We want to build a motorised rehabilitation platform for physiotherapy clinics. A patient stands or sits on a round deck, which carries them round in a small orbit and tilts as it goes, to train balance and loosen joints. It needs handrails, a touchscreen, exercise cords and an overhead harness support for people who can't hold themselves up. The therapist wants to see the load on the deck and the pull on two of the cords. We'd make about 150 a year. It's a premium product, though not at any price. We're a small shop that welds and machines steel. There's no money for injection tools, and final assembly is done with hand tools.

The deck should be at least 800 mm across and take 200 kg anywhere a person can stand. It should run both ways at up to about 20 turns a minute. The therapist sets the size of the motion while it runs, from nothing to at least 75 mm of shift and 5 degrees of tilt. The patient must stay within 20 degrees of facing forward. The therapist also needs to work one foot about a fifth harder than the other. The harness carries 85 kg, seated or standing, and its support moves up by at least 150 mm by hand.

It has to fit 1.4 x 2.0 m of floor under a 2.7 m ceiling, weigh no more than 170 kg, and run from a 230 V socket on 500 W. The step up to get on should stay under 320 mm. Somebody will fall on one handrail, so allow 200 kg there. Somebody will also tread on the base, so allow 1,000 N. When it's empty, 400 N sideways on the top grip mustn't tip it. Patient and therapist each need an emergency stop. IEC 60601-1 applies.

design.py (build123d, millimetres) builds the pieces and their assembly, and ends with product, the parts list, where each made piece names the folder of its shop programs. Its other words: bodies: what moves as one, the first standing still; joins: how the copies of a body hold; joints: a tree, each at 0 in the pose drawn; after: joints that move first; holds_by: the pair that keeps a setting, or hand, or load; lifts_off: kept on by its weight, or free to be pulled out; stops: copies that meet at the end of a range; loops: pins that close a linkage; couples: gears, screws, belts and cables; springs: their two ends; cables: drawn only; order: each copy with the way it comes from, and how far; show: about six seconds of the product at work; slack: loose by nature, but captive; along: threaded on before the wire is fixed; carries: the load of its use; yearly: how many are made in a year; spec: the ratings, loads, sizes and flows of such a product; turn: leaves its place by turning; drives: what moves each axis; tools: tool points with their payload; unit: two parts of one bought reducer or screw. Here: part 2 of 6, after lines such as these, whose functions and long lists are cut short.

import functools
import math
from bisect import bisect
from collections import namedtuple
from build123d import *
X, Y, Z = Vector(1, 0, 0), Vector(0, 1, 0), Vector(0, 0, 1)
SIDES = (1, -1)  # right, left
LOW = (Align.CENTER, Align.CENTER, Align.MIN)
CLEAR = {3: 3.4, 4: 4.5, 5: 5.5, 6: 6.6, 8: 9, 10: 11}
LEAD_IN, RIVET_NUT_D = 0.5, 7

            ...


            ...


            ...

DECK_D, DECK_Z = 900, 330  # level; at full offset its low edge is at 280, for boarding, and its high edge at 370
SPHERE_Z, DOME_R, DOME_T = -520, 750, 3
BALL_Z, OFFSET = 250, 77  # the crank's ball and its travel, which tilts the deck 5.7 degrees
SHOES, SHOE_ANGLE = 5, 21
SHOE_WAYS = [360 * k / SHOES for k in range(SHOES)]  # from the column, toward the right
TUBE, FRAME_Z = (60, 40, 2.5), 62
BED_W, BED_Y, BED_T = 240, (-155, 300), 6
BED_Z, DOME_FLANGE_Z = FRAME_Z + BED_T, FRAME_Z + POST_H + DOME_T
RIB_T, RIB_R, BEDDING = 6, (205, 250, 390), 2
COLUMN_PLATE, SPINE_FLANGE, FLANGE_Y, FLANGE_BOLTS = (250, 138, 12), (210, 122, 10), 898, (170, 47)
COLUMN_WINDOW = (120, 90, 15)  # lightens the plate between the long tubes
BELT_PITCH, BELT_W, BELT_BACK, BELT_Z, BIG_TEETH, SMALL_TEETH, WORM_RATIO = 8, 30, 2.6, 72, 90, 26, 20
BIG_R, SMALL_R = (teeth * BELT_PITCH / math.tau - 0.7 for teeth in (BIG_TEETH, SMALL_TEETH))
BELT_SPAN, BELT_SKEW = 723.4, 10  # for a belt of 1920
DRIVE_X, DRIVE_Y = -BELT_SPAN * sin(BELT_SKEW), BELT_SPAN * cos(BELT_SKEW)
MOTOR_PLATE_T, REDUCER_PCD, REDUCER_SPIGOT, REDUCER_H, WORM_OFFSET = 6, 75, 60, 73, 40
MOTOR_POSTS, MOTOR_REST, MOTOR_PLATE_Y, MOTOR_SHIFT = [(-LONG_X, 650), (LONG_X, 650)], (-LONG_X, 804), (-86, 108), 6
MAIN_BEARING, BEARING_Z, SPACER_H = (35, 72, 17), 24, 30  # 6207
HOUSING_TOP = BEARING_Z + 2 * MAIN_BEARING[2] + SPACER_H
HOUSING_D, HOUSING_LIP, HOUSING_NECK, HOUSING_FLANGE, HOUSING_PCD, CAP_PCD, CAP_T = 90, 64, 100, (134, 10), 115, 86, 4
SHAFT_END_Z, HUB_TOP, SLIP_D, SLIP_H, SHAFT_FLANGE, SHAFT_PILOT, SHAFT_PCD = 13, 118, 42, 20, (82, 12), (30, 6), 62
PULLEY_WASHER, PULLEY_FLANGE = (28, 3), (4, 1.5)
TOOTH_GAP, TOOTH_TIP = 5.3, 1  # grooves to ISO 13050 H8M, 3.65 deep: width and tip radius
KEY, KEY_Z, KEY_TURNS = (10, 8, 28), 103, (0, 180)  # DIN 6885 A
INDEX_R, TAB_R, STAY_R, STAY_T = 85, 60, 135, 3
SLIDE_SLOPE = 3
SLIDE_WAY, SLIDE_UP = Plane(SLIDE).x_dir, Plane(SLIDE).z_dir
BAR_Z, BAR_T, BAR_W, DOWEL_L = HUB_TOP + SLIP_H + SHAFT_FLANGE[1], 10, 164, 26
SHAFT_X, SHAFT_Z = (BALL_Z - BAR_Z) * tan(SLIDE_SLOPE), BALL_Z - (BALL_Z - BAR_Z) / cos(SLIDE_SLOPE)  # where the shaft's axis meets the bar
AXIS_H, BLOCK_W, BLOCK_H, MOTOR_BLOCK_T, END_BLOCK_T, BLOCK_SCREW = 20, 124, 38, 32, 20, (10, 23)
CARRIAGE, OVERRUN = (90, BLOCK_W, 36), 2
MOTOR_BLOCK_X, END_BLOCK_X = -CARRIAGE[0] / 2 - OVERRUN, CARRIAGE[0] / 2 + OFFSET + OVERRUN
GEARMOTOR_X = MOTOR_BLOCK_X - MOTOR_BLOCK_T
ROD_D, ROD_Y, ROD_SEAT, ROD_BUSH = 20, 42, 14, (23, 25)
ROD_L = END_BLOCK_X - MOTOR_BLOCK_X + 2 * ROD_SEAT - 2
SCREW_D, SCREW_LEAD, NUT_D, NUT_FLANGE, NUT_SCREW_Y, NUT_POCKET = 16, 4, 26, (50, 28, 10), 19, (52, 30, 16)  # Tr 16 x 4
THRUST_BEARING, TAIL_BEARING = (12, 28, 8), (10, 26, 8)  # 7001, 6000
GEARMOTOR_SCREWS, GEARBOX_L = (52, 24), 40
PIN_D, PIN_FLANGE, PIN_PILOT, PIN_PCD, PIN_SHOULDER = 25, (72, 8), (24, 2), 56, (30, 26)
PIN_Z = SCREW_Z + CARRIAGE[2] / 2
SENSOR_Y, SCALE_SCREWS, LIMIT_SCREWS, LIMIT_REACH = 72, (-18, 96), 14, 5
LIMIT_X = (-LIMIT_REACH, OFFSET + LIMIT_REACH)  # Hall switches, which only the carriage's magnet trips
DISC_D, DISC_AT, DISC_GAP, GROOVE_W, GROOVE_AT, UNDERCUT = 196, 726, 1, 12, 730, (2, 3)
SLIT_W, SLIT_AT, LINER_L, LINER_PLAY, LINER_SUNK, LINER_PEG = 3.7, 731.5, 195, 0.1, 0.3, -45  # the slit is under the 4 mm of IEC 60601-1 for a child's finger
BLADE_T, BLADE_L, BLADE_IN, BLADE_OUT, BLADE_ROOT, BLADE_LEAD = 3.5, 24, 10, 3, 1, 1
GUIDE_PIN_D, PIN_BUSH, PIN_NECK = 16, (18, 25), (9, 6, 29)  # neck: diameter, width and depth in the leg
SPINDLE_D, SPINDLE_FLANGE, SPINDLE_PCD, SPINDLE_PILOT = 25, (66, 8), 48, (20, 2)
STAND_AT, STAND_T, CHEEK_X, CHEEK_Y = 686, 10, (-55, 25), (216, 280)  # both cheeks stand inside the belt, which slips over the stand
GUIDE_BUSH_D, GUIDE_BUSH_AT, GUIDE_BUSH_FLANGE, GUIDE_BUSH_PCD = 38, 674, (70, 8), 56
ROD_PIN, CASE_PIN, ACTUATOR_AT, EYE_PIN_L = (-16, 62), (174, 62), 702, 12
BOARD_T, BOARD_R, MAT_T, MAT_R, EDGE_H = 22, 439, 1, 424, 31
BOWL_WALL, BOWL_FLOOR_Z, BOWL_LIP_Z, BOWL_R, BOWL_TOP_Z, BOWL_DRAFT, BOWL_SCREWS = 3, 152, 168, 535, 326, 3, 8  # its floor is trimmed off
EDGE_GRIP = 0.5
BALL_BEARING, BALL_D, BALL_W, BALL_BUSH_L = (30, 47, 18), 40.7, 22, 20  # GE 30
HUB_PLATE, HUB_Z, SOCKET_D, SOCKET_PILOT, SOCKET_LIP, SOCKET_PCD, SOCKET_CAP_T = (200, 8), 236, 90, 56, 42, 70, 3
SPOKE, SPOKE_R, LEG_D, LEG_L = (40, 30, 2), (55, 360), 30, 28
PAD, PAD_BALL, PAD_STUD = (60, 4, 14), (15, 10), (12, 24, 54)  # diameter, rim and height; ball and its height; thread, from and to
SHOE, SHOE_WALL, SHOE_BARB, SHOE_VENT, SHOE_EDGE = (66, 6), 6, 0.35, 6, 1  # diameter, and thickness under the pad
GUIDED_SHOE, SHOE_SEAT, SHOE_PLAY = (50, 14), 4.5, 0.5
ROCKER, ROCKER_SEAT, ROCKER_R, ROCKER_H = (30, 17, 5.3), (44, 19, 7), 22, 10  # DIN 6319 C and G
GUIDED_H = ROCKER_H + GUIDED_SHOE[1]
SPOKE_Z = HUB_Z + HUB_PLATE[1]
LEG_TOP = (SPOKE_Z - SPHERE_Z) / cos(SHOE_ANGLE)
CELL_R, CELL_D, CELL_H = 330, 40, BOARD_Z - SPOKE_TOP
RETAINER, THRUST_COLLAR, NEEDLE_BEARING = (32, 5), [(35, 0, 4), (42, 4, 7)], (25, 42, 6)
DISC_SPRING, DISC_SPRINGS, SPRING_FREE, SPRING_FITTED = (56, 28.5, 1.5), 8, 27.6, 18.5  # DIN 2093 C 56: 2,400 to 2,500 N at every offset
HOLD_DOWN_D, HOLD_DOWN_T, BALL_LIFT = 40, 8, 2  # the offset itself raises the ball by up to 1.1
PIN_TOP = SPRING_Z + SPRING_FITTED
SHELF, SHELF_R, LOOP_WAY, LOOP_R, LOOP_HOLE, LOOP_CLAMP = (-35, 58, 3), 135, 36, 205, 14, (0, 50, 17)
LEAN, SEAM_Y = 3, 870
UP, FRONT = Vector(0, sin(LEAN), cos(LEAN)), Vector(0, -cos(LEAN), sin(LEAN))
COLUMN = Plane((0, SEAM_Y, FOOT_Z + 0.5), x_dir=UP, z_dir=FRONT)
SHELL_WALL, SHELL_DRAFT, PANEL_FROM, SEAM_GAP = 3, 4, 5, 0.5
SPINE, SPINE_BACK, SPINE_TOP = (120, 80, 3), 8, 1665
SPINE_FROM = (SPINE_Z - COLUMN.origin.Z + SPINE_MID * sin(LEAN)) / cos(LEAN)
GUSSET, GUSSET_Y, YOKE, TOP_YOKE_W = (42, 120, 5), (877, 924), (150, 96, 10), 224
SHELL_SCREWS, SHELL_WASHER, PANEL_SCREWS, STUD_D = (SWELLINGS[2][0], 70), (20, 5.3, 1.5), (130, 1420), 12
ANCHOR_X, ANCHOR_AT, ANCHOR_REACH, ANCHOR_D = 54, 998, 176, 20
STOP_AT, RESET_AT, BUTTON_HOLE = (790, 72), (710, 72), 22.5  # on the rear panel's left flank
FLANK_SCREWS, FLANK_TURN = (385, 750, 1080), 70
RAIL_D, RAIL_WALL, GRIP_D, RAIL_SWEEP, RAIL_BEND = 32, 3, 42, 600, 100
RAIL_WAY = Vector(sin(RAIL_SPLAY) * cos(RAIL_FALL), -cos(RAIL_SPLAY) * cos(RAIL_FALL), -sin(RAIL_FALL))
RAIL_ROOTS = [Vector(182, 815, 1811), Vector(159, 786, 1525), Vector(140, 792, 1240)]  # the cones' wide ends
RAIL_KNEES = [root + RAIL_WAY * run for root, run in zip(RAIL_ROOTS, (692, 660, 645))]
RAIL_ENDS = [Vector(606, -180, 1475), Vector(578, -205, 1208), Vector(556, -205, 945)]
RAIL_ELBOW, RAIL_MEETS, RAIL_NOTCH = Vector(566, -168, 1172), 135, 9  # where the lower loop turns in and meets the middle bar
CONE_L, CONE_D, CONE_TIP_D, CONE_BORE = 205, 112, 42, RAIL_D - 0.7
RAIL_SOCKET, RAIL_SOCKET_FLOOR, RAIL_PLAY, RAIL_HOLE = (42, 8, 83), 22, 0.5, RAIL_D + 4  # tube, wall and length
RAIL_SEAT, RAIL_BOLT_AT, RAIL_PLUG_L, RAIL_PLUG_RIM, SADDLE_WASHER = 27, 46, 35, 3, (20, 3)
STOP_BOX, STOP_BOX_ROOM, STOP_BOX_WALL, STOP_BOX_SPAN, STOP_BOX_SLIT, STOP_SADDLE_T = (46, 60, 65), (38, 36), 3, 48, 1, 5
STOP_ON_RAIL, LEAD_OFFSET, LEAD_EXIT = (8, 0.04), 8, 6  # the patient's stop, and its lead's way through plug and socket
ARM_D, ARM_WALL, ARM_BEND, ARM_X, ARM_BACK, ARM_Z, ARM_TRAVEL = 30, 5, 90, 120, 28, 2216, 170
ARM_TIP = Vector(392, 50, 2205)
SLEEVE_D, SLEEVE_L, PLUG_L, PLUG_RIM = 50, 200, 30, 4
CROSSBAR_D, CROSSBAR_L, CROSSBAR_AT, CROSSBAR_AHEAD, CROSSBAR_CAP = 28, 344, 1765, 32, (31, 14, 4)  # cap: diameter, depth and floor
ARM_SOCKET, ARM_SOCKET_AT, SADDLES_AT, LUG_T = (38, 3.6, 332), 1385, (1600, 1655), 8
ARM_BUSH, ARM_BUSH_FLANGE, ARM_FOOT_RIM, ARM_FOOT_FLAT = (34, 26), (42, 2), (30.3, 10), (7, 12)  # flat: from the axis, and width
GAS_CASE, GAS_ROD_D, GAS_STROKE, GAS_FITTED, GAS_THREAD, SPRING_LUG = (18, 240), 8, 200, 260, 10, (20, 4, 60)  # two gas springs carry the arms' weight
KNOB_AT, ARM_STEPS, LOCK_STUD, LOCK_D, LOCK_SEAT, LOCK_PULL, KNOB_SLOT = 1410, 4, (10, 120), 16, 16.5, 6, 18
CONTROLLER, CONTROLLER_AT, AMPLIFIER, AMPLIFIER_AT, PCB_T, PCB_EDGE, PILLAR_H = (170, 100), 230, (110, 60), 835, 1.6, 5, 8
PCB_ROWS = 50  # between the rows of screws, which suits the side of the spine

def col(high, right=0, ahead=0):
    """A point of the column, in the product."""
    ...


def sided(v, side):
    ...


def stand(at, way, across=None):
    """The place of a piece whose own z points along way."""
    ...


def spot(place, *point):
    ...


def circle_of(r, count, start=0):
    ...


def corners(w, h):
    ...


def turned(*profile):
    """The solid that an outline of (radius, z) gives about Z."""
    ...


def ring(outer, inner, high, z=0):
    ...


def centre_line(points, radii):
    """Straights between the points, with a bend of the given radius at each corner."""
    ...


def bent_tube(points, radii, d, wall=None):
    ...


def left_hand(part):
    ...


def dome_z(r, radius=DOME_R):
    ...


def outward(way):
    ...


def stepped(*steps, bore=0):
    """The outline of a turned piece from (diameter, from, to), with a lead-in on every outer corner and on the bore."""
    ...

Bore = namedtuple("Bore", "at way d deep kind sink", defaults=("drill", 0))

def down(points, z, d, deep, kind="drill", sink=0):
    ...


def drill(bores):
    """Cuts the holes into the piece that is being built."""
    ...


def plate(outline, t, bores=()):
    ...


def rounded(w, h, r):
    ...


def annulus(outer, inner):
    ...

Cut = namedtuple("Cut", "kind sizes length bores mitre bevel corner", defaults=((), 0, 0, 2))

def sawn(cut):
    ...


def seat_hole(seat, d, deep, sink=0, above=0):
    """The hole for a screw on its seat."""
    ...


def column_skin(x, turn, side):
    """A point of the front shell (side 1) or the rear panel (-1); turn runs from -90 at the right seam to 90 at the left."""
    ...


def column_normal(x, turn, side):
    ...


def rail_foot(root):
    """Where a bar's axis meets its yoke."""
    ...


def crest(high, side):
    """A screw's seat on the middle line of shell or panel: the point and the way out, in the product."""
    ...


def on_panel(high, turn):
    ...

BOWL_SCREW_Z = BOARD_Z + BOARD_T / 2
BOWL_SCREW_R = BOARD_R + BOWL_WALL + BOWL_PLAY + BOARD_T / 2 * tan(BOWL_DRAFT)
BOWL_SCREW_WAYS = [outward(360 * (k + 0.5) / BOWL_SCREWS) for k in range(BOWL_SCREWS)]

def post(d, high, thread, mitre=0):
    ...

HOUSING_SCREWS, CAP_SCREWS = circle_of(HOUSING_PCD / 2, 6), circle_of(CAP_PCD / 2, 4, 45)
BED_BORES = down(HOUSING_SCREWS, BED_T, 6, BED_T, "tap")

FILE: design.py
def make_bed_plate():
    with BuildSketch() as s:
        with Locations((0, sum(BED_Y) / 2)):
            RectangleRounded(BED_W, BED_Y[1] - BED_Y[0], 10)
        Circle(HOUSING_D / 2 + 0.2, mode=Mode.SUBTRACT)
        with Locations((0, (BED_Z - SPHERE_Z) * tan(SHOE_ANGLE))):
            Circle(20, mode=Mode.SUBTRACT)  # lets the driver reach the guide's spindle
        with Locations((0, 135)):
            RectangleRounded(120, 80, 15, mode=Mode.SUBTRACT)
    return plate(s.sketch, BED_T, [*BED_BORES, *down([(0, -INDEX_R)], BED_T, CLEAR[8], BED_T)])


FLANGE_SCREWS = [(side * FLANGE_BOLTS[0] / 2, k * FLANGE_BOLTS[1]) for side in SIDES for k in (-1, 0, 1)]
COLUMN_PLATE_BORES = down(FLANGE_SCREWS, COLUMN_PLATE[2], 10, COLUMN_PLATE[2], "tap")


def make_column_plate():
    with BuildSketch() as s:
        RectangleRounded(*COLUMN_PLATE[:2], 8)
        RectangleRounded(*COLUMN_WINDOW, mode=Mode.SUBTRACT)
    return plate(s.sketch, COLUMN_PLATE[2], COLUMN_PLATE_BORES)


def rib_ends(radius):
    return [(r, dome_z(r, radius) - FRAME_Z) for r in RIB_R[::2]]


def make_support_rib():
    """Carries the dome under a shoe."""
    nose, heel, toe = RIB_R
    under = DOME_R - DOME_T - BEDDING
    a, b = rib_ends(under)
    with BuildSketch() as s:
        with BuildLine():
            RadiusArc(a, b, under)
            Polyline(b, (toe, 0), (heel, 0), (nose, a[1] - 25), a)
        make_face()
        with Locations((heel + 40, 52)):
            Circle(26, mode=Mode.SUBTRACT)
    return plate(s.sketch, RIB_T)


def make_rib_bedding():
    """Laid on the rib as a paste; it sets under the waxed dome, and so takes up the scatter of spinning and welding."""
    radii = DOME_R - DOME_T - BEDDING, DOME_R - DOME_T
    with BuildSketch() as s:
        with BuildLine():
            for radius in radii:
                RadiusArc(*rib_ends(radius), radius)
            for a, b in zip(*map(rib_ends, radii)):
                Line(a, b)
        make_face()
    return plate(s.sketch, RIB_T)


def make_guide_cheek():
    tops = [(y, SPHERE_Z + (STAND_AT - y * sin(SHOE_ANGLE)) / cos(SHOE_ANGLE) - BED_Z) for y in CHEEK_Y]
    with BuildSketch() as s:
        Polygon((CHEEK_Y[0], 0), (CHEEK_Y[1], 0), tops[1], tops[0], align=None)
    return plate(s.sketch, RIB_T)


GUIDE_BUSH_SCREWS = circle_of(GUIDE_BUSH_PCD / 2, 4, 45)
GUIDE_PLATE_BORES = down([*GUIDE_BUSH_SCREWS, CASE_PIN], STAND_T, 6, STAND_T, "tap")


def make_guide_plate():
    x, y = CASE_PIN
    with BuildSketch() as s:
        Polygon((-68, -42), (115, -42), (x + 14, 10), (x + 14, y + 12), (x - 10, y + 12), (x - 10, 40), (-68, 40), align=None)
        fillet(s.vertices(), 4)
        Circle(GUIDE_BUSH_D / 2 + 0.2, mode=Mode.SUBTRACT)
    return plate(s.sketch, STAND_T, GUIDE_PLATE_BORES)


# ---------------------------------------------------------------- orbit

HOUSING = [(HOUSING_D, BEARING_Z - 4 - BED_Z, 0), (HOUSING_FLANGE[0], 0, HOUSING_FLANGE[1]), (HOUSING_NECK, HOUSING_FLANGE[1], HOUSING_TOP - BED_Z)]
HOUSING_SEAT = Bore(Z * (HOUSING_TOP - BED_Z), -Z, MAIN_BEARING[1], HOUSING_TOP - BEARING_Z, "flat", MAIN_BEARING[1] + 2 * LEAD_IN)  # 72 H7
HOUSING_BORES = [*down(HOUSING_SCREWS, HOUSING_FLANGE[1], CLEAR[6], HOUSING_FLANGE[1]), *down(CAP_SCREWS, HOUSING_TOP - BED_Z, 5, 11, "blind")]


def make_bearing_housing():
    with BuildPart() as p:
        add(turned(*stepped(*HOUSING, bore=HOUSING_LIP)))
        drill([HOUSING_SEAT, *HOUSING_BORES])
    return p.part


def make_bearing_cap():
    return plate(annulus(HOUSING_NECK, HOUSING_LIP), CAP_T, down(CAP_SCREWS, CAP_T, CLEAR[5], CAP_T))


OUTER_SPACER, INNER_SPACER = (MAIN_BEARING[1] - 0.2, HOUSING_LIP), (44, MAIN_BEARING[0] + 0.2)


def make_outer_spacer(): return turned(*stepped((OUTER_SPACER[0], 0, SPACER_H), bore=OUTER_SPACER[1]))
def make_inner_spacer(): return turned(*stepped((INNER_SPACER[0], 0, SPACER_H), bore=INNER_SPACER[1]))


# The shaft's origin is the middle of the sloping face on which the slide bar lies; its end is M35 x 1.5 for a self-locking bearing nut
SHAFT = [(MAIN_BEARING[0], SHAFT_END_Z - SHAFT_Z, HUB_TOP - SHAFT_Z), (SLIP_D, HUB_TOP - SHAFT_Z, HUB_TOP + SLIP_H - SHAFT_Z), (SHAFT_FLANGE[0], HUB_TOP + SLIP_H - SHAFT_Z, SHAFT_PILOT[1] + 1)]
SHAFT_FACE = Rot(0, SLIDE_SLOPE, 0)
SHAFT_PITCH, SHAFT_RELIEF = 1.5, (32.6, BEARING_Z + 0.5 - SHAFT_Z, 3)
SHAFT_SCREWS, SHAFT_DOWEL = circle_of(SHAFT_PCD / 2, 4, 45), (0, SHAFT_PCD / 2)
SHAFT_BORES = [Bore(spot(SHAFT_FACE, *at), -SLIDE_UP, d, SHAFT_FLANGE[1] + 2, kind) for points, d, kind in ((SHAFT_SCREWS, 8, "tap"), ([SHAFT_DOWEL], 5.98, "ream")) for at in points]
KEY_SEATS = [Rot(0, 0, turn) * stand((MAIN_BEARING[0] / 2 - 5, 0, KEY_Z - SHAFT_Z), X, Z) for turn in KEY_TURNS]


def make_main_shaft():
    with BuildPart() as p:
        add(turned(*stepped(*SHAFT)))
        split(bisect_by=Plane(SHAFT_FACE), keep=Keep.BOTTOM)
        add(SHAFT_FACE * turned(*stepped((SHAFT_PILOT[0], -1, SHAFT_PILOT[1]))))
        add(ring(40, SHAFT_RELIEF[0], SHAFT_RELIEF[2], SHAFT_RELIEF[1]), mode=Mode.SUBTRACT)
        with BuildSketch(*KEY_SEATS):
            SlotOverall(KEY[2], KEY[0])
        extrude(amount=KEY[1], mode=Mode.SUBTRACT)
        drill(SHAFT_BORES)
    return p.part


def toothed(r, teeth):
    with BuildSketch() as s:
        Circle(r)
        with PolarLocations(r - TOOTH_TIP, teeth):
            Circle(TOOTH_GAP / 2, mode=Mode.SUBTRACT)
        fillet(s.vertices(), TOOTH_TIP)
    return s.sketch


# The big pulley's origin is on the floor
RIM_Z, RIM_T, WEB_T, HUB_D, HUB_NOSE, KEYWAY_DEEP = (BELT_Z - 2, BELT_Z + BELT_W + 4), 11, 6, 54, (46, 1), 3.3
WEB_BORES, INDEX_BORES = down(HOUSING_SCREWS, RIM_Z[1], 25, WEB_T), down([(0, -INDEX_R)], RIM_Z[1], 14, WEB_T)
PULLEY_BORE = Bore(Z * HUB_TOP, -Z, MAIN_BEARING[0] + 0.1, HUB_TOP - HOUSING_TOP + 2, "flat", MAIN_BEARING[0] + 2 * LEAD_IN)  # 35 D8, to slide over the bearing seats


def make_big_pulley():
    """Dished over the bearing housing; its flange carries the belt."""
    (low, top), flange_r, flange_z, nose_z = RIM_Z, BIG_R + PULLEY_FLANGE[0], RIM_Z[0] + PULLEY_FLANGE[1], HOUSING_TOP + HUB_NOSE[1]
    with BuildPart() as p:
        add(turned((0, HOUSING_TOP), (HUB_NOSE[0] / 2, HOUSING_TOP), (HUB_NOSE[0] / 2, nose_z), (HUB_D / 2, nose_z), (HUB_D / 2, top - WEB_T), (BIG_R - RIM_T, top - WEB_T), (BIG_R - RIM_T, low),
                   (flange_r, low), (flange_r, flange_z), (flange_r - RIM_T, flange_z), (flange_r - RIM_T, top), (HUB_D / 2, top), (HUB_D / 2, HUB_TOP), (0, HUB_TOP)))
        with BuildSketch(Plane.XY.offset(flange_z)):
            add(toothed(BIG_R, BIG_TEETH))
            Circle(flange_r - RIM_T, mode=Mode.SUBTRACT)
        extrude(amount=top - flange_z)
        drill([PULLEY_BORE, *WEB_BORES, *INDEX_BORES])
        with PolarLocations(PULLEY_BORE.d / 2, len(KEY_TURNS)):
            Box(2 * KEYWAY_DEEP, KEY[0], HUB_TOP, align=LOW, mode=Mode.SUBTRACT)
    return p.part


REDUCER_SCREWS = circle_of(REDUCER_PCD / 2, 4, 45)


def make_motor_plate():
    """About the reducer's output. The slots tension the belt; the rear one is open, and slides under a shoulder screw."""
    front, back = MOTOR_PLATE_Y
    with BuildSketch() as s:
        Polygon((-56, front), (256, front), (256, -40), (52, -40), (52, back), (-56, back), align=None)
        fillet(s.vertices(), 8)
        Circle(REDUCER_SPIGOT / 2 + 0.2, mode=Mode.SUBTRACT)
        with Locations([(x - DRIVE_X, y - DRIVE_Y) for x, y in MOTOR_POSTS]):
            SlotCenterToCenter(2 * MOTOR_SHIFT, CLEAR[8], rotation=90 + BELT_SKEW, mode=Mode.SUBTRACT)
        with Locations(Vector(MOTOR_REST) - (DRIVE_X, DRIVE_Y) + outward(-BELT_SKEW) * 2 * MOTOR_SHIFT):
            SlotCenterToCenter(6 * MOTOR_SHIFT, CLEAR[8], rotation=90 + BELT_SKEW, mode=Mode.SUBTRACT)
    return plate(s.sketch, MOTOR_PLATE_T, down(REDUCER_SCREWS, MOTOR_PLATE_T, CLEAR[6], MOTOR_PLATE_T))


def make_pulley_washer():
    return plate(annulus(PULLEY_WASHER[0], CLEAR[6]), PULLEY_WASHER[1])


STAY_BORES = down([(0, -TAB_R)], STAY_T, 3, STAY_T, "tap")


def make_slip_ring_stay():
    with BuildSketch() as s:
        SlotCenterPoint((0, -(TAB_R + STAY_R) / 2), (0, -TAB_R), 18)
    return plate(s.sketch, STAY_T, [*STAY_BORES, *down([(0, -STAY_R)], STAY_T, CLEAR[6], STAY_T)])


# ---------------------------------------------------------------- offset slide

BLOCK_SCREWS = [(x, side * BLOCK_SCREW[1]) for x in (MOTOR_BLOCK_X - BLOCK_SCREW[0], END_BLOCK_X + BLOCK_SCREW[0]) for side in SIDES]
SENSOR_SCREWS = [*((x, -SENSOR_Y) for x in SCALE_SCREWS), *((x + side * LIMIT_SCREWS / 2, SENSOR_Y) for x in LIMIT_X for side in SIDES)]
*BAR_SCREWS, BAR_DOWEL = [(SHAFT_X + x, y) for x, y in (*SHAFT_SCREWS, SHAFT_DOWEL)]
BAR_BORES = [*down(BAR_SCREWS, BAR_T, CLEAR[8], BAR_T, "drill", 18), *down([BAR_DOWEL], BAR_T, 6, BAR_T, "ream"),
             *down(BLOCK_SCREWS, BAR_T, 8, BAR_T, "tap"), *down(SENSOR_SCREWS, BAR_T, 4, BAR_T, "tap")]


def make_slide_bar():
    end = END_BLOCK_X + END_BLOCK_T
    with BuildSketch() as s:
        with Locations(((GEARMOTOR_X + end) / 2, 0)):
            RectangleRounded(end - GEARMOTOR_X, BAR_W, (BAR_W - BLOCK_W) / 2)
        with Locations((SHAFT_X, 0)):
            Circle(SHAFT_PILOT[0] / 2 + 0.15, mode=Mode.SUBTRACT)
        with Locations((85, 0)):
            RectangleRounded(60, 80, 12, mode=Mode.SUBTRACT)
    return plate(s.sketch, BAR_T, BAR_BORES)


# The blocks' origin is on the screw's axis, in the face toward the carriage; their z points away from it, and y up
ROD_SEATS = [Bore(Vector(side * ROD_Y, 0, 0), Z, ROD_D, ROD_SEAT - 1, "flat", ROD_D + 2 * LEAD_IN) for side in SIDES]
BLOCK_BORES = [Bore(Vector(side * BLOCK_SCREW[1], BLOCK_H - AXIS_H, BLOCK_SCREW[0]), -Y, CLEAR[8], BLOCK_H) for side in SIDES]
THRUST_SEAT = Bore(Z * MOTOR_BLOCK_T, -Z, THRUST_BEARING[1], 2 * THRUST_BEARING[2], "flat", THRUST_BEARING[1] + 2 * LEAD_IN)
TAIL_SEAT = Bore(Vector(), Z, TAIL_BEARING[1] - 0.02, TAIL_BEARING[2], "flat", TAIL_BEARING[1] + 2 * LEAD_IN)  # 26 N7
GEARMOTOR_BORES = down(corners(*GEARMOTOR_SCREWS), MOTOR_BLOCK_T, 5, 12, "blind")
SCREW_WAY_D, BLOCK_CORNER = 22, 2


def block(t, bores):
    with BuildPart() as p:
        with BuildSketch():
            with Locations((0, BLOCK_H / 2 - AXIS_H)):
                RectangleRounded(BLOCK_W, BLOCK_H, BLOCK_CORNER)
            Circle(SCREW_WAY_D / 2, mode=Mode.SUBTRACT)
        extrude(amount=t)
        drill([*ROD_SEATS, *BLOCK_BORES, *bores])
    return p.part


def make_motor_block(): return block(MOTOR_BLOCK_T, [THRUST_SEAT, *GEARMOTOR_BORES])
def make_end_block(): return block(END_BLOCK_T, [TAIL_SEAT])


GUIDE_ROD = [(ROD_D, 0, ROD_L)]


def make_guide_rod():
    return turned(*stepped(*GUIDE_ROD))


PIN_SCREWS = circle_of(PIN_PCD / 2, 4, 45)
NUT_X = CARRIAGE[0] / 2 - NUT_POCKET[2]
PIN_RECESS = Bore(Z * CARRIAGE[2] / 2, -Z, PIN_PILOT[0], PIN_PILOT[1] + 0.5, "flat", PIN_PILOT[0] + 2 * LEAD_IN)
CARRIAGE_TOP_BORES = down(PIN_SCREWS, CARRIAGE[2] / 2, 6, 15, "blind")
BUSH_BORES = [Bore(Vector(CARRIAGE[0] / 2, side * ROD_Y, 0), -X, ROD_BUSH[0], CARRIAGE[0], "ream", ROD_BUSH[0] + 2 * LEAD_IN) for side in SIDES]  # 23 H7
NUT_BORE = Bore(X * NUT_X, -X, NUT_D + 0.5, NUT_X + CARRIAGE[0] / 2)
NUT_SCREW_BORES = [Bore(Vector(NUT_X, side * NUT_SCREW_Y, -6), -X, 5, 12, "blind") for side in SIDES]
CARRIAGE_CORNER, NUT_CORNER = 3, 7
MAGNET_SEATS = [Bore(Vector(0, side * BLOCK_W / 2, -11), Y * -side, 6.1, 3, "flat") for side in SIDES]  # for the limit switches and the position sensor


def make_carriage():
    with BuildPart() as p:
        extrude(rounded(*CARRIAGE[:2], CARRIAGE_CORNER), CARRIAGE[2] / 2, both=True)
        with BuildSketch(Plane.YZ.offset(NUT_X)):
            RectangleRounded(*NUT_POCKET[:2], NUT_CORNER)
        extrude(amount=NUT_POCKET[2], mode=Mode.SUBTRACT)
        drill([PIN_RECESS, *CARRIAGE_TOP_BORES, *BUSH_BORES, NUT_BORE, *NUT_SCREW_BORES, *MAGNET_SEATS])
    return p.part


# 25 f7 in the ball's bush
CRANK_PIN = [(PIN_PILOT[0] - 0.05, -PIN_PILOT[1], 0), (PIN_FLANGE[0], 0, PIN_FLANGE[1]), (PIN_SHOULDER[0], PIN_FLANGE[1], PIN_SHOULDER[1]), (PIN_D - 0.04, PIN_SHOULDER[1], PIN_TOP - PIN_Z)]
CRANK_PIN_BORES = [*down(PIN_SCREWS, PIN_FLANGE[1], CLEAR[6], PIN_FLANGE[1]), *down([(0, 0)], PIN_TOP - PIN_Z, 8, 25, "blind")]


def turned_with(steps, bores, bore=0):
    with BuildPart() as p:
        add(turned(*stepped(*steps, bore=bore)))
        drill(bores)
    return p.part


def make_crank_pin():
    return turned_with(CRANK_PIN, CRANK_PIN_BORES)


HOLD_DOWN = [(DISC_SPRING[1] - 0.3, BALL_LIFT - SPRING_FITTED, 0), (HOLD_DOWN_D, 0, HOLD_DOWN_T)]
HOLD_DOWN_SEAT = Bore(Z * HOLD_DOWN[0][1], Z, PIN_D + 0.1, SPRING_FITTED - BALL_LIFT, "flat")
HOLD_DOWN_BORES, THRUST_COLLAR_BORE = down([(0, 0)], HOLD_DOWN_T, CLEAR[8], HOLD_DOWN_T, "drill", 18), PIN_D + 0.1


def make_thrust_collar():
    """Bears on the ball, and stands clear of the tilting socket."""
    return turned_with(THRUST_COLLAR, [], THRUST_COLLAR_BORE)


def make_hold_down():
    """Backs the disc springs, which keep all five shoes on the dome with 200 kg at the mat's edge. Its sleeve guides them, and stops the deck from lifting."""
    return turned_with(HOLD_DOWN, [HOLD_DOWN_SEAT, *HOLD_DOWN_BORES])


# ---------------------------------------------------------------- asymmetry guide

SPINDLE_SCREWS = circle_of(SPINDLE_PCD / 2, 4, 45)
DISC_RECESS = Bore(Vector(), Z, SPINDLE_PILOT[0], SPINDLE_PILOT[1] + 0.5, "flat", SPINDLE_PILOT[0] + 2 * LEAD_IN)
DISC_BORES = [*(Bore(Vector(x, y, 0), Z, 6, 13.5, "blind") for x, y in SPINDLE_SCREWS), Bore(Vector(*ROD_PIN, 0), Z, 8, 14, "blind", 12), Bore(Y * LINER_PEG, Z, 4, GROOVE_AT - DISC_AT, "tap")]
DISC_CROWN, DISC_RIM = DOME_R - DISC_AT, math.sqrt(DOME_R ** 2 - (DISC_D / 2) ** 2) - DISC_AT


def make_guide_disc():
    """The fifth support: a piece of the same sphere, with an undercut groove right across it for the liner."""
    with BuildPart() as p:
        with BuildSketch(Plane.XZ):
            with BuildLine():
                RadiusArc((0, DISC_CROWN), (DISC_D / 2, DISC_RIM), DOME_R)
                Polyline((DISC_D / 2, DISC_RIM), (DISC_D / 2, LEAD_IN), (DISC_D / 2 - LEAD_IN, 0), (0, 0), (0, DISC_CROWN))
            make_face()
        revolve(axis=Axis.Z)
        with Locations((0, 0, GROOVE_AT - DISC_AT)):
            Box(GROOVE_W, DISC_D + 2, DISC_CROWN, align=LOW, mode=Mode.SUBTRACT)
        with Locations((UNDERCUT[0], 0, GROOVE_AT - DISC_AT)):
            Box(GROOVE_W, DISC_D + 2, UNDERCUT[1], align=LOW, mode=Mode.SUBTRACT)
        drill([DISC_RECESS, *DISC_BORES])
    return p.part


LINER_T, LINER_FOOT = GROOVE_W - LINER_PLAY, UNDERCUT[1] - LINER_PLAY
LINER_BORES = [Bore(Vector(LINER_PEG, 0, LINER_T / 2), Y, 4.2, SLIT_AT - GROOVE_AT + 1, "pilot")]


def liner_outline():
    with BuildSketch() as s:
        Rectangle(LINER_L, DISC_CROWN, align=(Align.CENTER, Align.MIN))
        with Locations((0, -GROOVE_AT)):
            Circle(DOME_R - LINER_SUNK, mode=Mode.INTERSECT)
    return s.sketch


def make_guide_liner():
    """Its slit keeps the guided shoe's blade on a straight path, and its floor clears the blade of a worn shoe; grit falls out of the open ends."""
    with BuildPart() as p:
        extrude(liner_outline(), LINER_T)
        Box(LINER_L, LINER_FOOT, LINER_T + UNDERCUT[0], align=(Align.CENTER, Align.MIN, Align.MIN))
        with Locations((0, SLIT_AT - GROOVE_AT, LINER_T / 2)):
            Box(LINER_L, DISC_CROWN, SLIT_W, align=(Align.CENTER, Align.MIN, Align.CENTER), mode=Mode.SUBTRACT)
        drill(LINER_BORES)
    return p.part


SPINDLE_END = GUIDE_BUSH_AT - 0.2 - DISC_AT
SPINDLE = [(SPINDLE_D - 0.05, SPINDLE_END, -SPINDLE_FLANGE[1]), (SPINDLE_FLANGE[0], -SPINDLE_FLANGE[1], 0), (SPINDLE_PILOT[0] - 0.05, 0, SPINDLE_PILOT[1])]
SPINDLE_BORES = [*(Bore(Vector(x, y, -SPINDLE_FLANGE[1]), Z, CLEAR[6], SPINDLE_FLANGE[1], "drill", 13.5) for x, y in SPINDLE_SCREWS), Bore(Z * SPINDLE_END, Z, 8, 18, "blind")]


def make_guide_spindle():
    return turned_with(SPINDLE, SPINDLE_BORES)


def make_retainer():
    return plate(annulus(RETAINER[0], CLEAR[8]), RETAINER[1])


ROD_POST_H, ROD_POST_THREAD, ROD_POST_FLATS = DISC_AT - ACTUATOR_AT - EYE_PIN_L / 2, 10, (19, 8)
ROD_POST, ROD_POST_BORES = [(8, -12, 0), (22, 0, ROD_POST_H)], down([(0, 0)], ROD_POST_H, 6, 13, "blind")


def make_rod_post():
    """Stands under the guide disc, and carries the actuator's pin."""
    across, deep = ROD_POST_FLATS
    with BuildPart() as p:
        add(turned_with(ROD_POST, ROD_POST_BORES))
        with Locations(*((0, side * across, ROD_POST_H - deep) for side in SIDES)):
            Box(across, across, deep, align=LOW, mode=Mode.SUBTRACT)
    return p.part


STAND_TOP = STAND_AT + STAND_T
GUIDE_BUSH = [(GUIDE_BUSH_D, GUIDE_BUSH_AT - STAND_TOP, 0), (GUIDE_BUSH_FLANGE[0], 0, GUIDE_BUSH_FLANGE[1]), (GUIDE_BUSH_D - 4, GUIDE_BUSH_FLANGE[1], DISC_AT - SPINDLE_FLANGE[1] - STAND_TOP)]
GUIDE_BUSH_BORES = down(GUIDE_BUSH_SCREWS, GUIDE_BUSH_FLANGE[1], CLEAR[6], GUIDE_BUSH_FLANGE[1])


def make_guide_bush():
    return turned_with(GUIDE_BUSH, GUIDE_BUSH_BORES, SPINDLE_D)


# ---------------------------------------------------------------- platform

SOCKET_SCREWS = circle_of(SOCKET_PCD / 2, SHOES, 90 + 180 / SHOES)
HUB_BORES = down(SOCKET_SCREWS, HUB_PLATE[1], 6, HUB_PLATE[1], "tap")
CARRIER_SPOKE = Cut("box", SPOKE, SPOKE_R[1] - SPOKE_R[0], [Bore(Vector(0, side * SPOKE[1] / 2, CELL_R - SPOKE_R[0]), Y * -side, d, SPOKE[2]) for side, d in zip(SIDES, (CLEAR[8], 15))])
CARRIER_LEG = Cut("round", (LEG_D,), LEG_L, down([(0, 0)], LEG_L, PAD_STUD[0], LEG_L + 3, "tap"), -SHOE_ANGLE)
GUIDE_LEG_L = LEG_TOP - DOME_R - GUIDED_H
KEEPER_BORE = Bore(Vector(0, LEG_D / 2, GUIDE_LEG_L - PIN_NECK[2]), -Y, 5, 7, "tap")
GUIDE_LEG = CARRIER_LEG._replace(length=GUIDE_LEG_L, bores=[*down([(0, 0)], GUIDE_LEG_L, PIN_BUSH[0], GUIDE_LEG_L + 5, "ream", PIN_BUSH[0] + 2 * LEAD_IN), KEEPER_BORE])  # 18 H7


def pcb_screws(size):
    return [(side * (size[0] / 2 - PCB_EDGE), PCB_EDGE - size[1] / 2 + row) for side in SIDES for row in (PCB_ROWS, 0)]


SHELF_BORES = down([*pcb_screws(AMPLIFIER), LOOP_CLAMP[:2]], SHELF[2], 3, SHELF[2], "tap")


def make_hub_plate(): return plate(annulus(HUB_PLATE[0], SOCKET_PILOT + 0.4), HUB_PLATE[1], HUB_BORES)
def make_carrier_spoke(): return sawn(CARRIER_SPOKE)
def make_carrier_leg(): return sawn(CARRIER_LEG)
def make_guide_leg(): return sawn(GUIDE_LEG)


def make_board_shelf():
    """Lies on two spokes."""
    with BuildSketch() as s:
        Polygon(*((side * (SHELF_R + y) * tan(LOOP_WAY), y) for side in SIDES for y in SHELF[:2][::side]), align=None)
        fillet(s.vertices(), 3)
    return plate(s.sketch, SHELF[2], SHELF_BORES)


SOCKET_TOP = BALL_Z + BALL_BEARING[2] / 2 - SPOKE_Z
SOCKET = [(SOCKET_PILOT - 2, -HUB_PLATE[1], -HUB_PLATE[1] / 2), (SOCKET_PILOT, -HUB_PLATE[1] / 2, 0), (SOCKET_D, 0, SOCKET_TOP)]
SOCKET_SEAT = Bore(Z * SOCKET_TOP, -Z, BALL_BEARING[1], BALL_BEARING[2], "flat", BALL_BEARING[1] + 2 * LEAD_IN)  # 47 H7
SOCKET_BORES = down(SOCKET_SCREWS, SOCKET_TOP, CLEAR[6], SOCKET_TOP)


def make_ball_socket(): return turned_with(SOCKET, [SOCKET_SEAT, *SOCKET_BORES], SOCKET_LIP)
def make_socket_cap(): return plate(annulus(SOCKET_D, SOCKET_LIP), SOCKET_CAP_T, down(SOCKET_SCREWS, SOCKET_CAP_T, CLEAR[6], SOCKET_CAP_T))


# The shoes are of carbon-graphite filled PTFE; the filler is left out of the material's name
# A shoe's origin is in the face that takes the load, and its z points to the dome. Its inside runs from the sole to the back.
SHOE_INSIDE = [(SHOE_VENT / 2, 0), (PAD[0] / 2, 0), (PAD[0] / 2, -PAD[1]), (PAD[0] / 2 - SHOE_BARB, -PAD[1] - 1), (PAD[0] / 2 - SHOE_BARB, LEAD_IN - SHOE_WALL), (PAD[0] / 2 - SHOE_BARB + LEAD_IN, -SHOE_WALL)]
GUIDED_SHOE_INSIDE = [(BLADE_L / 2 + SHOE_PLAY, SHOE_SEAT), (GUIDE_PIN_D / 2 + 0.1, SHOE_SEAT), (GUIDE_PIN_D / 2 + 0.1, 0)]


def on_sole(r, high):
    return r, high + DOME_R - math.sqrt(DOME_R ** 2 - r ** 2)


def shoe(d, high, inside):
    mouth, edge, back = on_sole(inside[0][0], high), on_sole(d / 2 - SHOE_EDGE, high), inside[-1][1]
    with BuildPart() as p:
        with BuildSketch(Plane.XZ):
            with BuildLine():
                Polyline(mouth, *inside, (d / 2 - LEAD_IN, back), (d / 2, back + LEAD_IN), (d / 2, edge[1] - SHOE_EDGE), edge)
                RadiusArc(edge, mouth, DOME_R)
            make_face()
        revolve(axis=Axis.Z)
    return p.part


def make_shoe():
    """Snaps over a swivelling pad, whose stud is screwed out of the leg until the sole bears, and locked."""
    return shoe(*SHOE, SHOE_INSIDE)


def make_guided_shoe():
    """Hangs loose on the guide pin, and settles on the guide disc under a spherical washer."""
    return shoe(*GUIDED_SHOE, GUIDED_SHOE_INSIDE)


# Its origin is on the leg's end; 16 f7 in the leg's bush
GUIDE_PIN = [(GUIDE_PIN_D - 0.03, -PIN_NECK[2] - 8, ROCKER_H + SHOE_SEAT + SHOE_PLAY), (BLADE_L, ROCKER_H + SHOE_SEAT + SHOE_PLAY, GUIDED_H + BLADE_IN)]


def make_guide_pin():
    """Swivels in its leg, where a screw in its neck keeps it; its head holds the guided shoe, and ends in the blade."""
    (neck_d, neck_w, neck_at), tip, root, flank = PIN_NECK, GUIDED_H + BLADE_IN, GUIDED_H - BLADE_OUT, BLADE_T / 2
    with BuildPart() as p:
        add(turned(*stepped(*GUIDE_PIN)))
        add(ring(BLADE_L, neck_d, neck_w, -neck_at - neck_w / 2), mode=Mode.SUBTRACT)
        with BuildSketch(Plane.XZ) as s:
            Polygon((flank, root), (BLADE_L, root), (BLADE_L, tip), (flank - BLADE_LEAD, tip), (flank, tip - BLADE_LEAD), align=None)
            fillet(s.vertices().sort_by_distance((flank, root, 0))[0], BLADE_ROOT)
            mirror(about=Plane.YZ)
        extrude(amount=BLADE_L, both=True, mode=Mode.SUBTRACT)
    return p.part


CELLS = [tuple(outward(way) * CELL_R)[:2] for way in SHOE_WAYS]
DECK_BORES = down(CELLS, BOARD_T, CLEAR[8], BOARD_T, "drill", 18)
DECK_EDGE_BORES = [Bore(way * BOARD_R + Z * BOARD_T / 2, -way, 2.1, 19, "pilot") for way in BOWL_SCREW_WAYS]


def make_deck(): return plate(annulus(2 * BOARD_R, 0), BOARD_T, [*DECK_BORES, *DECK_EDGE_BORES])

def make_deck_mat(): return plate(annulus(2 * MAT_R, 0), MAT_T)


def make_deck_edge():
    """A rubber profile, joined to a ring and stretched on; it hides the bowl's screws. Its origin is on the board."""
    top = DECK_Z - MAT_T
    band = [(BOWL_SCREW_R - EDGE_GRIP + (z + top - BOWL_SCREW_Z) * tan(BOWL_DRAFT), z) for z in (BOWL_TOP_Z - top, MAT_T - EDGE_H)]
    with BuildPart() as p:
        with BuildSketch(Plane.XZ) as s:
            Polygon((MAT_R, 0), (BOARD_R, 0), (BOARD_R, band[0][1]), *band, (DECK_D / 2, band[1][1]), (DECK_D / 2, 3), (MAT_R + 4, 3), (MAT_R, MAT_T), align=None)
            outer = s.vertices().group_by(Axis.X)[-1].sort_by(Axis.Y)
            fillet(outer[1], 11)
            fillet(s.vertices().group_by(Axis.X)[-1].sort_by(Axis.Y)[0], 6)
        revolve(axis=Axis.Z)
    return p.part


# ---------------------------------------------------------------- column spine

PILLAR_BORES = [Bore(Vector(SPINE[0] / 2, y, at + x - SPINE_FROM), -X, 3, SPINE[2], "tap")
                for size, at in ((CONTROLLER, CONTROLLER_AT), (AMPLIFIER, AMPLIFIER_AT)) for x, y in corners(size[0] - 2 * PCB_EDGE, PCB_ROWS)]
SPINE_TUBE = Cut("box", SPINE, SPINE_TOP - SPINE_FROM, [*PILLAR_BORES, Bore(Vector(0, SPINE[1] / 2, PANEL_SCREWS[0] - SPINE_FROM), -Y, RIVET_NUT_D, SPINE[2])], bevel=LEAN)


def make_spine(): return sawn(SPINE_TUBE)
def make_spine_flange(): return plate(rounded(*SPINE_FLANGE[:2], 8), SPINE_FLANGE[2], down(FLANGE_SCREWS, SPINE_FLANGE[2], CLEAR[10], SPINE_FLANGE[2]))
def make_rail_yoke(): return plate(rounded(*YOKE[:2], 12), YOKE[2])
def make_top_yoke(): return plate(rounded(TOP_YOKE_W, YOKE[1], 12), YOKE[2])


def make_gusset():
    w, h, t = GUSSET
    with BuildSketch() as s:
        Polygon((8, 0), (w, 0), (w, 10), (8, h), (0, h), (0, 8), align=None)
    return plate(s.sketch, t)


def head_lug(saddle):
    """Reaches from the spine's side to an arm's socket, about whose axis it is drawn."""
    root, r = SPINE[0] / 2 - ARM_X, ARM_SOCKET[0] / 2
    front, back = SPINE_BACK + 2 * SPINE[2] - ARM_BACK, SPINE_BACK + SPINE[1] - 2 * SPINE[2] - ARM_BACK
    with BuildSketch() as s:
        Polygon((root, front), (0, front), (0, r + 10), (root + 10, back), (root, back), align=None)
        Circle(r + 0.1 * saddle, mode=Mode.SUBTRACT if saddle else Mode.ADD)
        if not saddle:
            Circle(GAS_CASE[0] / 2 + 1, mode=Mode.SUBTRACT)
    return plate(s.sketch, LUG_T)


def make_socket_saddle(): return head_lug(True)
def make_socket_floor(): return head_lug(False)


def make_spring_lug():
    """Carries a gas spring's rod, about whose axis it is drawn."""
    (wide, t, seam), root = SPRING_LUG, SPINE[0] / 2 - ARM_X
    with BuildSketch() as s:
        Polygon((root, -wide / 2), (0, -wide / 2), (0, wide / 2), (-wide / 2, wide / 2), (root + 10, seam - wide / 2), (root, seam - wide / 2), align=None)
        Circle(wide / 2)
    return plate(s.sketch, t, down([(0, 0)], t, CLEAR[6], t))


ARM_SOCKET_TUBE = Cut("tube", ARM_SOCKET[:2], ARM_SOCKET[2], [*(Bore(Vector(0, ARM_SOCKET[0] / 2, KNOB_AT - ARM_SOCKET_AT + ARM_TRAVEL * k / ARM_STEPS), -Y, LOCK_SEAT, 7) for k in range(ARM_STEPS + 1)),
                                                              *down([(0, 0)], ARM_SOCKET[2], *ARM_BUSH, "pilot", ARM_BUSH[0] + 2 * LEAD_IN)])
RAIL_MITRE = RAIL_WAY.get_angle(FRONT)
RAIL_SOCKET_SHIFT = Vector(RAIL_PLAY, 0, -RAIL_PLAY * tan(RAIL_MITRE))  # the bolt draws the rail to one side of the bore
RAIL_SOCKET_TUBE = Cut("tube", RAIL_SOCKET[:2], RAIL_SOCKET[2], [*down([(0, 0)], RAIL_SOCKET[2], RAIL_D + 2 * RAIL_PLAY, RAIL_SOCKET[2] - RAIL_SOCKET_FLOOR, "pilot", RAIL_D + 5),
                                                                 Bore(Vector(-RAIL_SOCKET[0] / 2, 0, RAIL_BOLT_AT - RAIL_SOCKET_SHIFT.Z), X, 11, RAIL_SOCKET[1]),
                                                                 Bore(Vector(RAIL_SOCKET[0] / 2, 0, LEAD_EXIT), -X, 8, RAIL_SOCKET[1] + 2)], mitre=-RAIL_MITRE)
ARM_SLOT, ARM_SLOT_MID = (ARM_TRAVEL + CLEAR[10], CLEAR[10]), KNOB_AT - ARM_SOCKET_AT + ARM_TRAVEL / 2


def make_arm_socket():
    with BuildPart() as p:
        add(sawn(ARM_SOCKET_TUBE))
        with BuildSketch(Plane((0, 0, ARM_SLOT_MID), x_dir=Z, z_dir=Y)):
            SlotOverall(*ARM_SLOT)
        extrude(amount=ARM_SOCKET[0], mode=Mode.SUBTRACT)
    return p.part


def make_rail_socket(): return sawn(RAIL_SOCKET_TUBE)


def stud_foot(high, side):
    """Where the stud under a shell or panel screw stands on the spine."""
    at, out = crest(high, side)
    face = -SPINE_BACK - SPINE[1] * (side < 0)
    return at - out * (((at - COLUMN.origin).dot(FRONT) - face) / out.dot(FRONT))


def stud(high, side):
    at, out = crest(high, side)
    sag = max(0, *(-(column_skin(high + k, 0, side) - column_skin(high, 0, side)).dot(column_normal(high, 0, side)) for k in (-STUD_D / 2 - 0.6, STUD_D / 2 + 0.6)))
    return post(STUD_D, round((at - stud_foot(high, side)).length - SHELL_WALL - sag - 0.04, 1), 5, round(math.degrees(math.asin(out.dot(UP))), 1))


def flank_foot(seat):
    """The place of the stud under a flank screw, on the spine's side."""
    at, out = seat.position, Plane(seat).z_dir
    return stand(at - out * ((abs(at.X) - SPINE[0] / 2) / abs(out.X)), out, X * -out.X)


def flank_stud(seat):
    return post(STUD_D, round((seat.position - flank_foot(seat).position).length - SHELL_WALL - 0.1, 1), 5, round(Plane(seat).z_dir.get_angle(X), 1))


FLANK_SEATS = [on_panel(high, -side * FLANK_TURN) for high in FLANK_SCREWS for side in SIDES]
FLANK_STUD, TOP_FLANK_STUD = flank_stud(FLANK_SEATS[2]), flank_stud(FLANK_SEATS[4])
UPPER_STUD, LOWER_STUD, REAR_STUD = stud(SHELL_SCREWS[0], 1), stud(SHELL_SCREWS[1], 1), stud(PANEL_SCREWS[1], -1)
ANCHOR_POST = post(ANCHOR_D, ANCHOR_REACH + SPINE_BACK - YOKE[2], 8)


def make_upper_stud(): return sawn(UPPER_STUD)
def make_lower_stud(): return sawn(LOWER_STUD)
def make_rear_stud(): return sawn(REAR_STUD)
def make_flank_stud(): return sawn(FLANK_STUD)
def make_top_flank_stud(): return sawn(TOP_FLANK_STUD)
def make_anchor_post(): return sawn(ANCHOR_POST)


# ---------------------------------------------------------------- handrails

RAIL_STARTS = [rail_foot(root) + RAIL_WAY * RAIL_SEAT for root in RAIL_ROOTS]
BAR_WAYS = [(knee - end).normalized() for knee, end in zip(RAIL_KNEES, RAIL_ENDS)]
MEETING = RAIL_ENDS[1] + BAR_WAYS[1] * RAIL_MEETS
RISING = (MEETING - RAIL_ELBOW).normalized()
UPPER_LOOP = [RAIL_STARTS[0], RAIL_KNEES[0], RAIL_ENDS[0], RAIL_ENDS[1], RAIL_KNEES[1], RAIL_STARTS[1]], [RAIL_SWEEP, RAIL_BEND, RAIL_BEND, RAIL_SWEEP]
LOWER_LOOP = [RAIL_STARTS[2], RAIL_KNEES[2], RAIL_ENDS[2], RAIL_ELBOW, MEETING - RISING * RAIL_NOTCH], [RAIL_SWEEP, RAIL_BEND, RAIL_BEND]
MEETING_BEND = centre_line(*UPPER_LOOP).edges()[5]
SADDLE_CUT = Bore((MEETING_BEND @ 0.94) + (MEETING_BEND % 0.94) * 40, -(MEETING_BEND % 0.94), RAIL_D, 105)
RAIL_BACK = RAIL_WAY.cross(RAIL_WAY.cross(FRONT)).normalized()  # toward the column's open back
RAIL_BOLT_BORES = [Bore(rail_foot(root) + RAIL_WAY * RAIL_BOLT_AT + RAIL_BACK * RAIL_D / 2, -RAIL_BACK, CLEAR[8], 2 * RAIL_WALL) for root in RAIL_ROOTS]
RAIL_PLUG = [(RAIL_D - 1, -RAIL_PLUG_RIM, 0), (RAIL_D - 2 * RAIL_WALL - 0.2, 0, RAIL_PLUG_L)]
RAIL_PLUG_BORES = [Bore(Vector(-RAIL_PLUG[1][0] / 2, 0, RAIL_BOLT_AT - RAIL_SEAT), X, 8, RAIL_PLUG[1][0], "tap"), *down([(0, LEAD_OFFSET)], RAIL_PLUG_L, 5, RAIL_PLUG_L + RAIL_PLUG_RIM)]


def on_rail(loop, part, share):
    """A point on a straight of a rail, and the rail's direction there."""
    edge = centre_line(*loop).edges()[part]
    return edge @ share, edge % share


# on the left middle bar, 0.6 m from the patient's shoulder
STOP_BOX_PLACE = stand(sided(on_rail(UPPER_LOOP, *STOP_ON_RAIL)[0], -1), sided(RAIL_WAY.cross(Z).cross(RAIL_WAY), -1), sided(RAIL_WAY, -1))
STOP_LEAD_BORE, STOP_BOX_SCREWS = seat_hole(STOP_BOX_PLACE * Pos(0, 0, RAIL_D / 2), 7, 2 * RAIL_WALL), [(0, side * STOP_BOX_SPAN / 2) for side in SIDES]


def make_rail_plug(): return turned_with(RAIL_PLUG, RAIL_PLUG_BORES)


def make_stop_box():
    """With the saddle it is drawn shut on the rail, which runs along x."""
    long, wide, top = STOP_BOX
    with BuildPart() as p:
        extrude(Pos(0, 0, top) * rounded(long, wide, 8), STOP_BOX_SLIT / 2 - top)
        fillet(p.edges().group_by(Axis.Z)[-1], STOP_BOX_WALL)
        extrude(rounded(*STOP_BOX_ROOM, 5), top - STOP_BOX_WALL, mode=Mode.SUBTRACT)
        Cylinder(RAIL_D / 2, long, rotation=(0, 90, 0), mode=Mode.SUBTRACT)
        drill([*down([(0, 0)], top, BUTTON_HOLE, STOP_BOX_WALL), *(Bore(Vector(x, y, 0), Z, 3.3, 13, "flat") for x, y in STOP_BOX_SCREWS)])
    return p.part


def make_stop_saddle():
    long, wide, _ = STOP_BOX
    with BuildPart() as p:
        extrude(rounded(long, wide, 8), -STOP_BOX_SLIT / 2 - STOP_SADDLE_T)
        Cylinder(RAIL_D / 2 + STOP_BOX_WALL, long, rotation=(0, 90, 0))
        Cylinder(RAIL_D / 2, long, rotation=(0, 90, 0), mode=Mode.SUBTRACT)
        split(bisect_by=Plane.XY.offset(-STOP_BOX_SLIT / 2), keep=Keep.BOTTOM)
        drill(down(STOP_BOX_SCREWS, 0, 4.6, STOP_SADDLE_T + 1))
    return p.part


def make_upper_loop_right():
    """Bent soft; each side's two loops and their plugs are welded, then quenched and tempered as one, to 34 HRC, and trued on the jig."""
    with BuildPart() as p:
        add(bent_tube(*UPPER_LOOP, RAIL_D, RAIL_WALL))
        drill(RAIL_BOLT_BORES[:2])
    return p.part


def make_upper_loop_left():
    with BuildPart() as p:
        add(left_hand(make_upper_loop_right()))
        drill([STOP_LEAD_BORE])
    return p.part


def make_lower_loop_right():
    with BuildPart() as p:
        add(bent_tube(*LOWER_LOOP, RAIL_D, RAIL_WALL))
        drill([SADDLE_CUT, RAIL_BOLT_BORES[2]])
    return p.part


def make_lower_loop_left(): return left_hand(make_lower_loop_right())


UPPER_GRIP = [RAIL_ENDS[0] + BAR_WAYS[0] * 130, RAIL_ENDS[0], RAIL_ENDS[1], MEETING + BAR_WAYS[1] * 28], [RAIL_BEND] * 2
LOWER_GRIP = [RAIL_ENDS[2] + BAR_WAYS[2] * 150, RAIL_ENDS[2], RAIL_ELBOW, MEETING - RISING * 14], [RAIL_BEND] * 2


@functools.cache
def make_upper_grip_right():
    with BuildPart() as p:
        add(bent_tube(*UPPER_GRIP, GRIP_D, (GRIP_D - RAIL_D) / 2))
        drill([Bore(MEETING, -RISING, RAIL_D + 2, 60)])
    return p.part


@functools.cache
def make_lower_grip_right():
    with BuildPart() as p:
        add(bent_tube(*LOWER_GRIP, GRIP_D, (GRIP_D - RAIL_D) / 2))
        drill([Bore(MEETING + BAR_WAYS[1] * 40, -BAR_WAYS[1], GRIP_D + 1, 100)])
    return p.part


def make_upper_grip_left(): return left_hand(make_upper_grip_right())
def make_lower_grip_left(): return left_hand(make_lower_grip_right())


def make_rail_cone():
    with BuildPart() as p:
        with BuildSketch(Plane.XZ) as s:
            Polygon((CONE_BORE / 2, 0), (CONE_D / 2, 0), (CONE_TIP_D / 2, CONE_L), (CONE_BORE / 2, CONE_L), align=None)
            fillet(s.vertices().group_by(Axis.Y)[-1].sort_by(Axis.X)[-1], 3)
        revolve(axis=Axis.Z)
    return p.part


# ---------------------------------------------------------------- overhead arms

ARM_START = col(ARM_SOCKET_AT + ARM_FOOT_RIM[1], ARM_X, -ARM_BACK)
ARM = [ARM_START, ARM_START + UP * ((ARM_Z - ARM_START.Z) / UP.Z), ARM_TIP], [ARM_BEND]
ARM_WAY = (ARM_TIP - ARM[0][1]).normalized()
ARM_PLUG, ARM_PLUG_BORES = [(ARM_D - 2 * ARM_WALL - 0.2, -PLUG_L, 0), (ARM_D, 0, PLUG_RIM)], down([(0, 0)], PLUG_RIM, 10, 19, "blind")
CROSSBAR = Cut("round", (CROSSBAR_D,), CROSSBAR_L)  # solid and tempered, since it alone takes the arms' twist
LOCK_AT = col(KNOB_AT, ARM_X, -ARM_BACK)
ARM_BORES = [Bore(LOCK_AT - FRONT * ARM_D / 2, FRONT, LOCK_STUD[0] + 0.2, ARM_WALL + 2)]  # at the foot, where the arm is not bent by its load
ARM_FOOT = [(ARM_FOOT_RIM[0], -ARM_FOOT_RIM[1], 0), (ARM_PLUG[0][0], 0, PLUG_L)]
ARM_FOOT_BORES = [Bore(Vector(0, ARM_FOOT_FLAT[0], KNOB_AT - ARM_SOCKET_AT - ARM_FOOT_RIM[1]), -Y, 8, ARM_FOOT_FLAT[0] + ARM_D / 2 - ARM_WALL, "tap"), Bore(-Z * ARM_FOOT_RIM[1], Z, 6, GAS_THREAD + 2, "blind")]
LOCK_L = ARM_FOOT_FLAT[0] + LOCK_STUD[1] - LOCK_PULL - ARM_D / 2
LOCK_COLLAR = [(LOCK_D, 0, LOCK_L)]
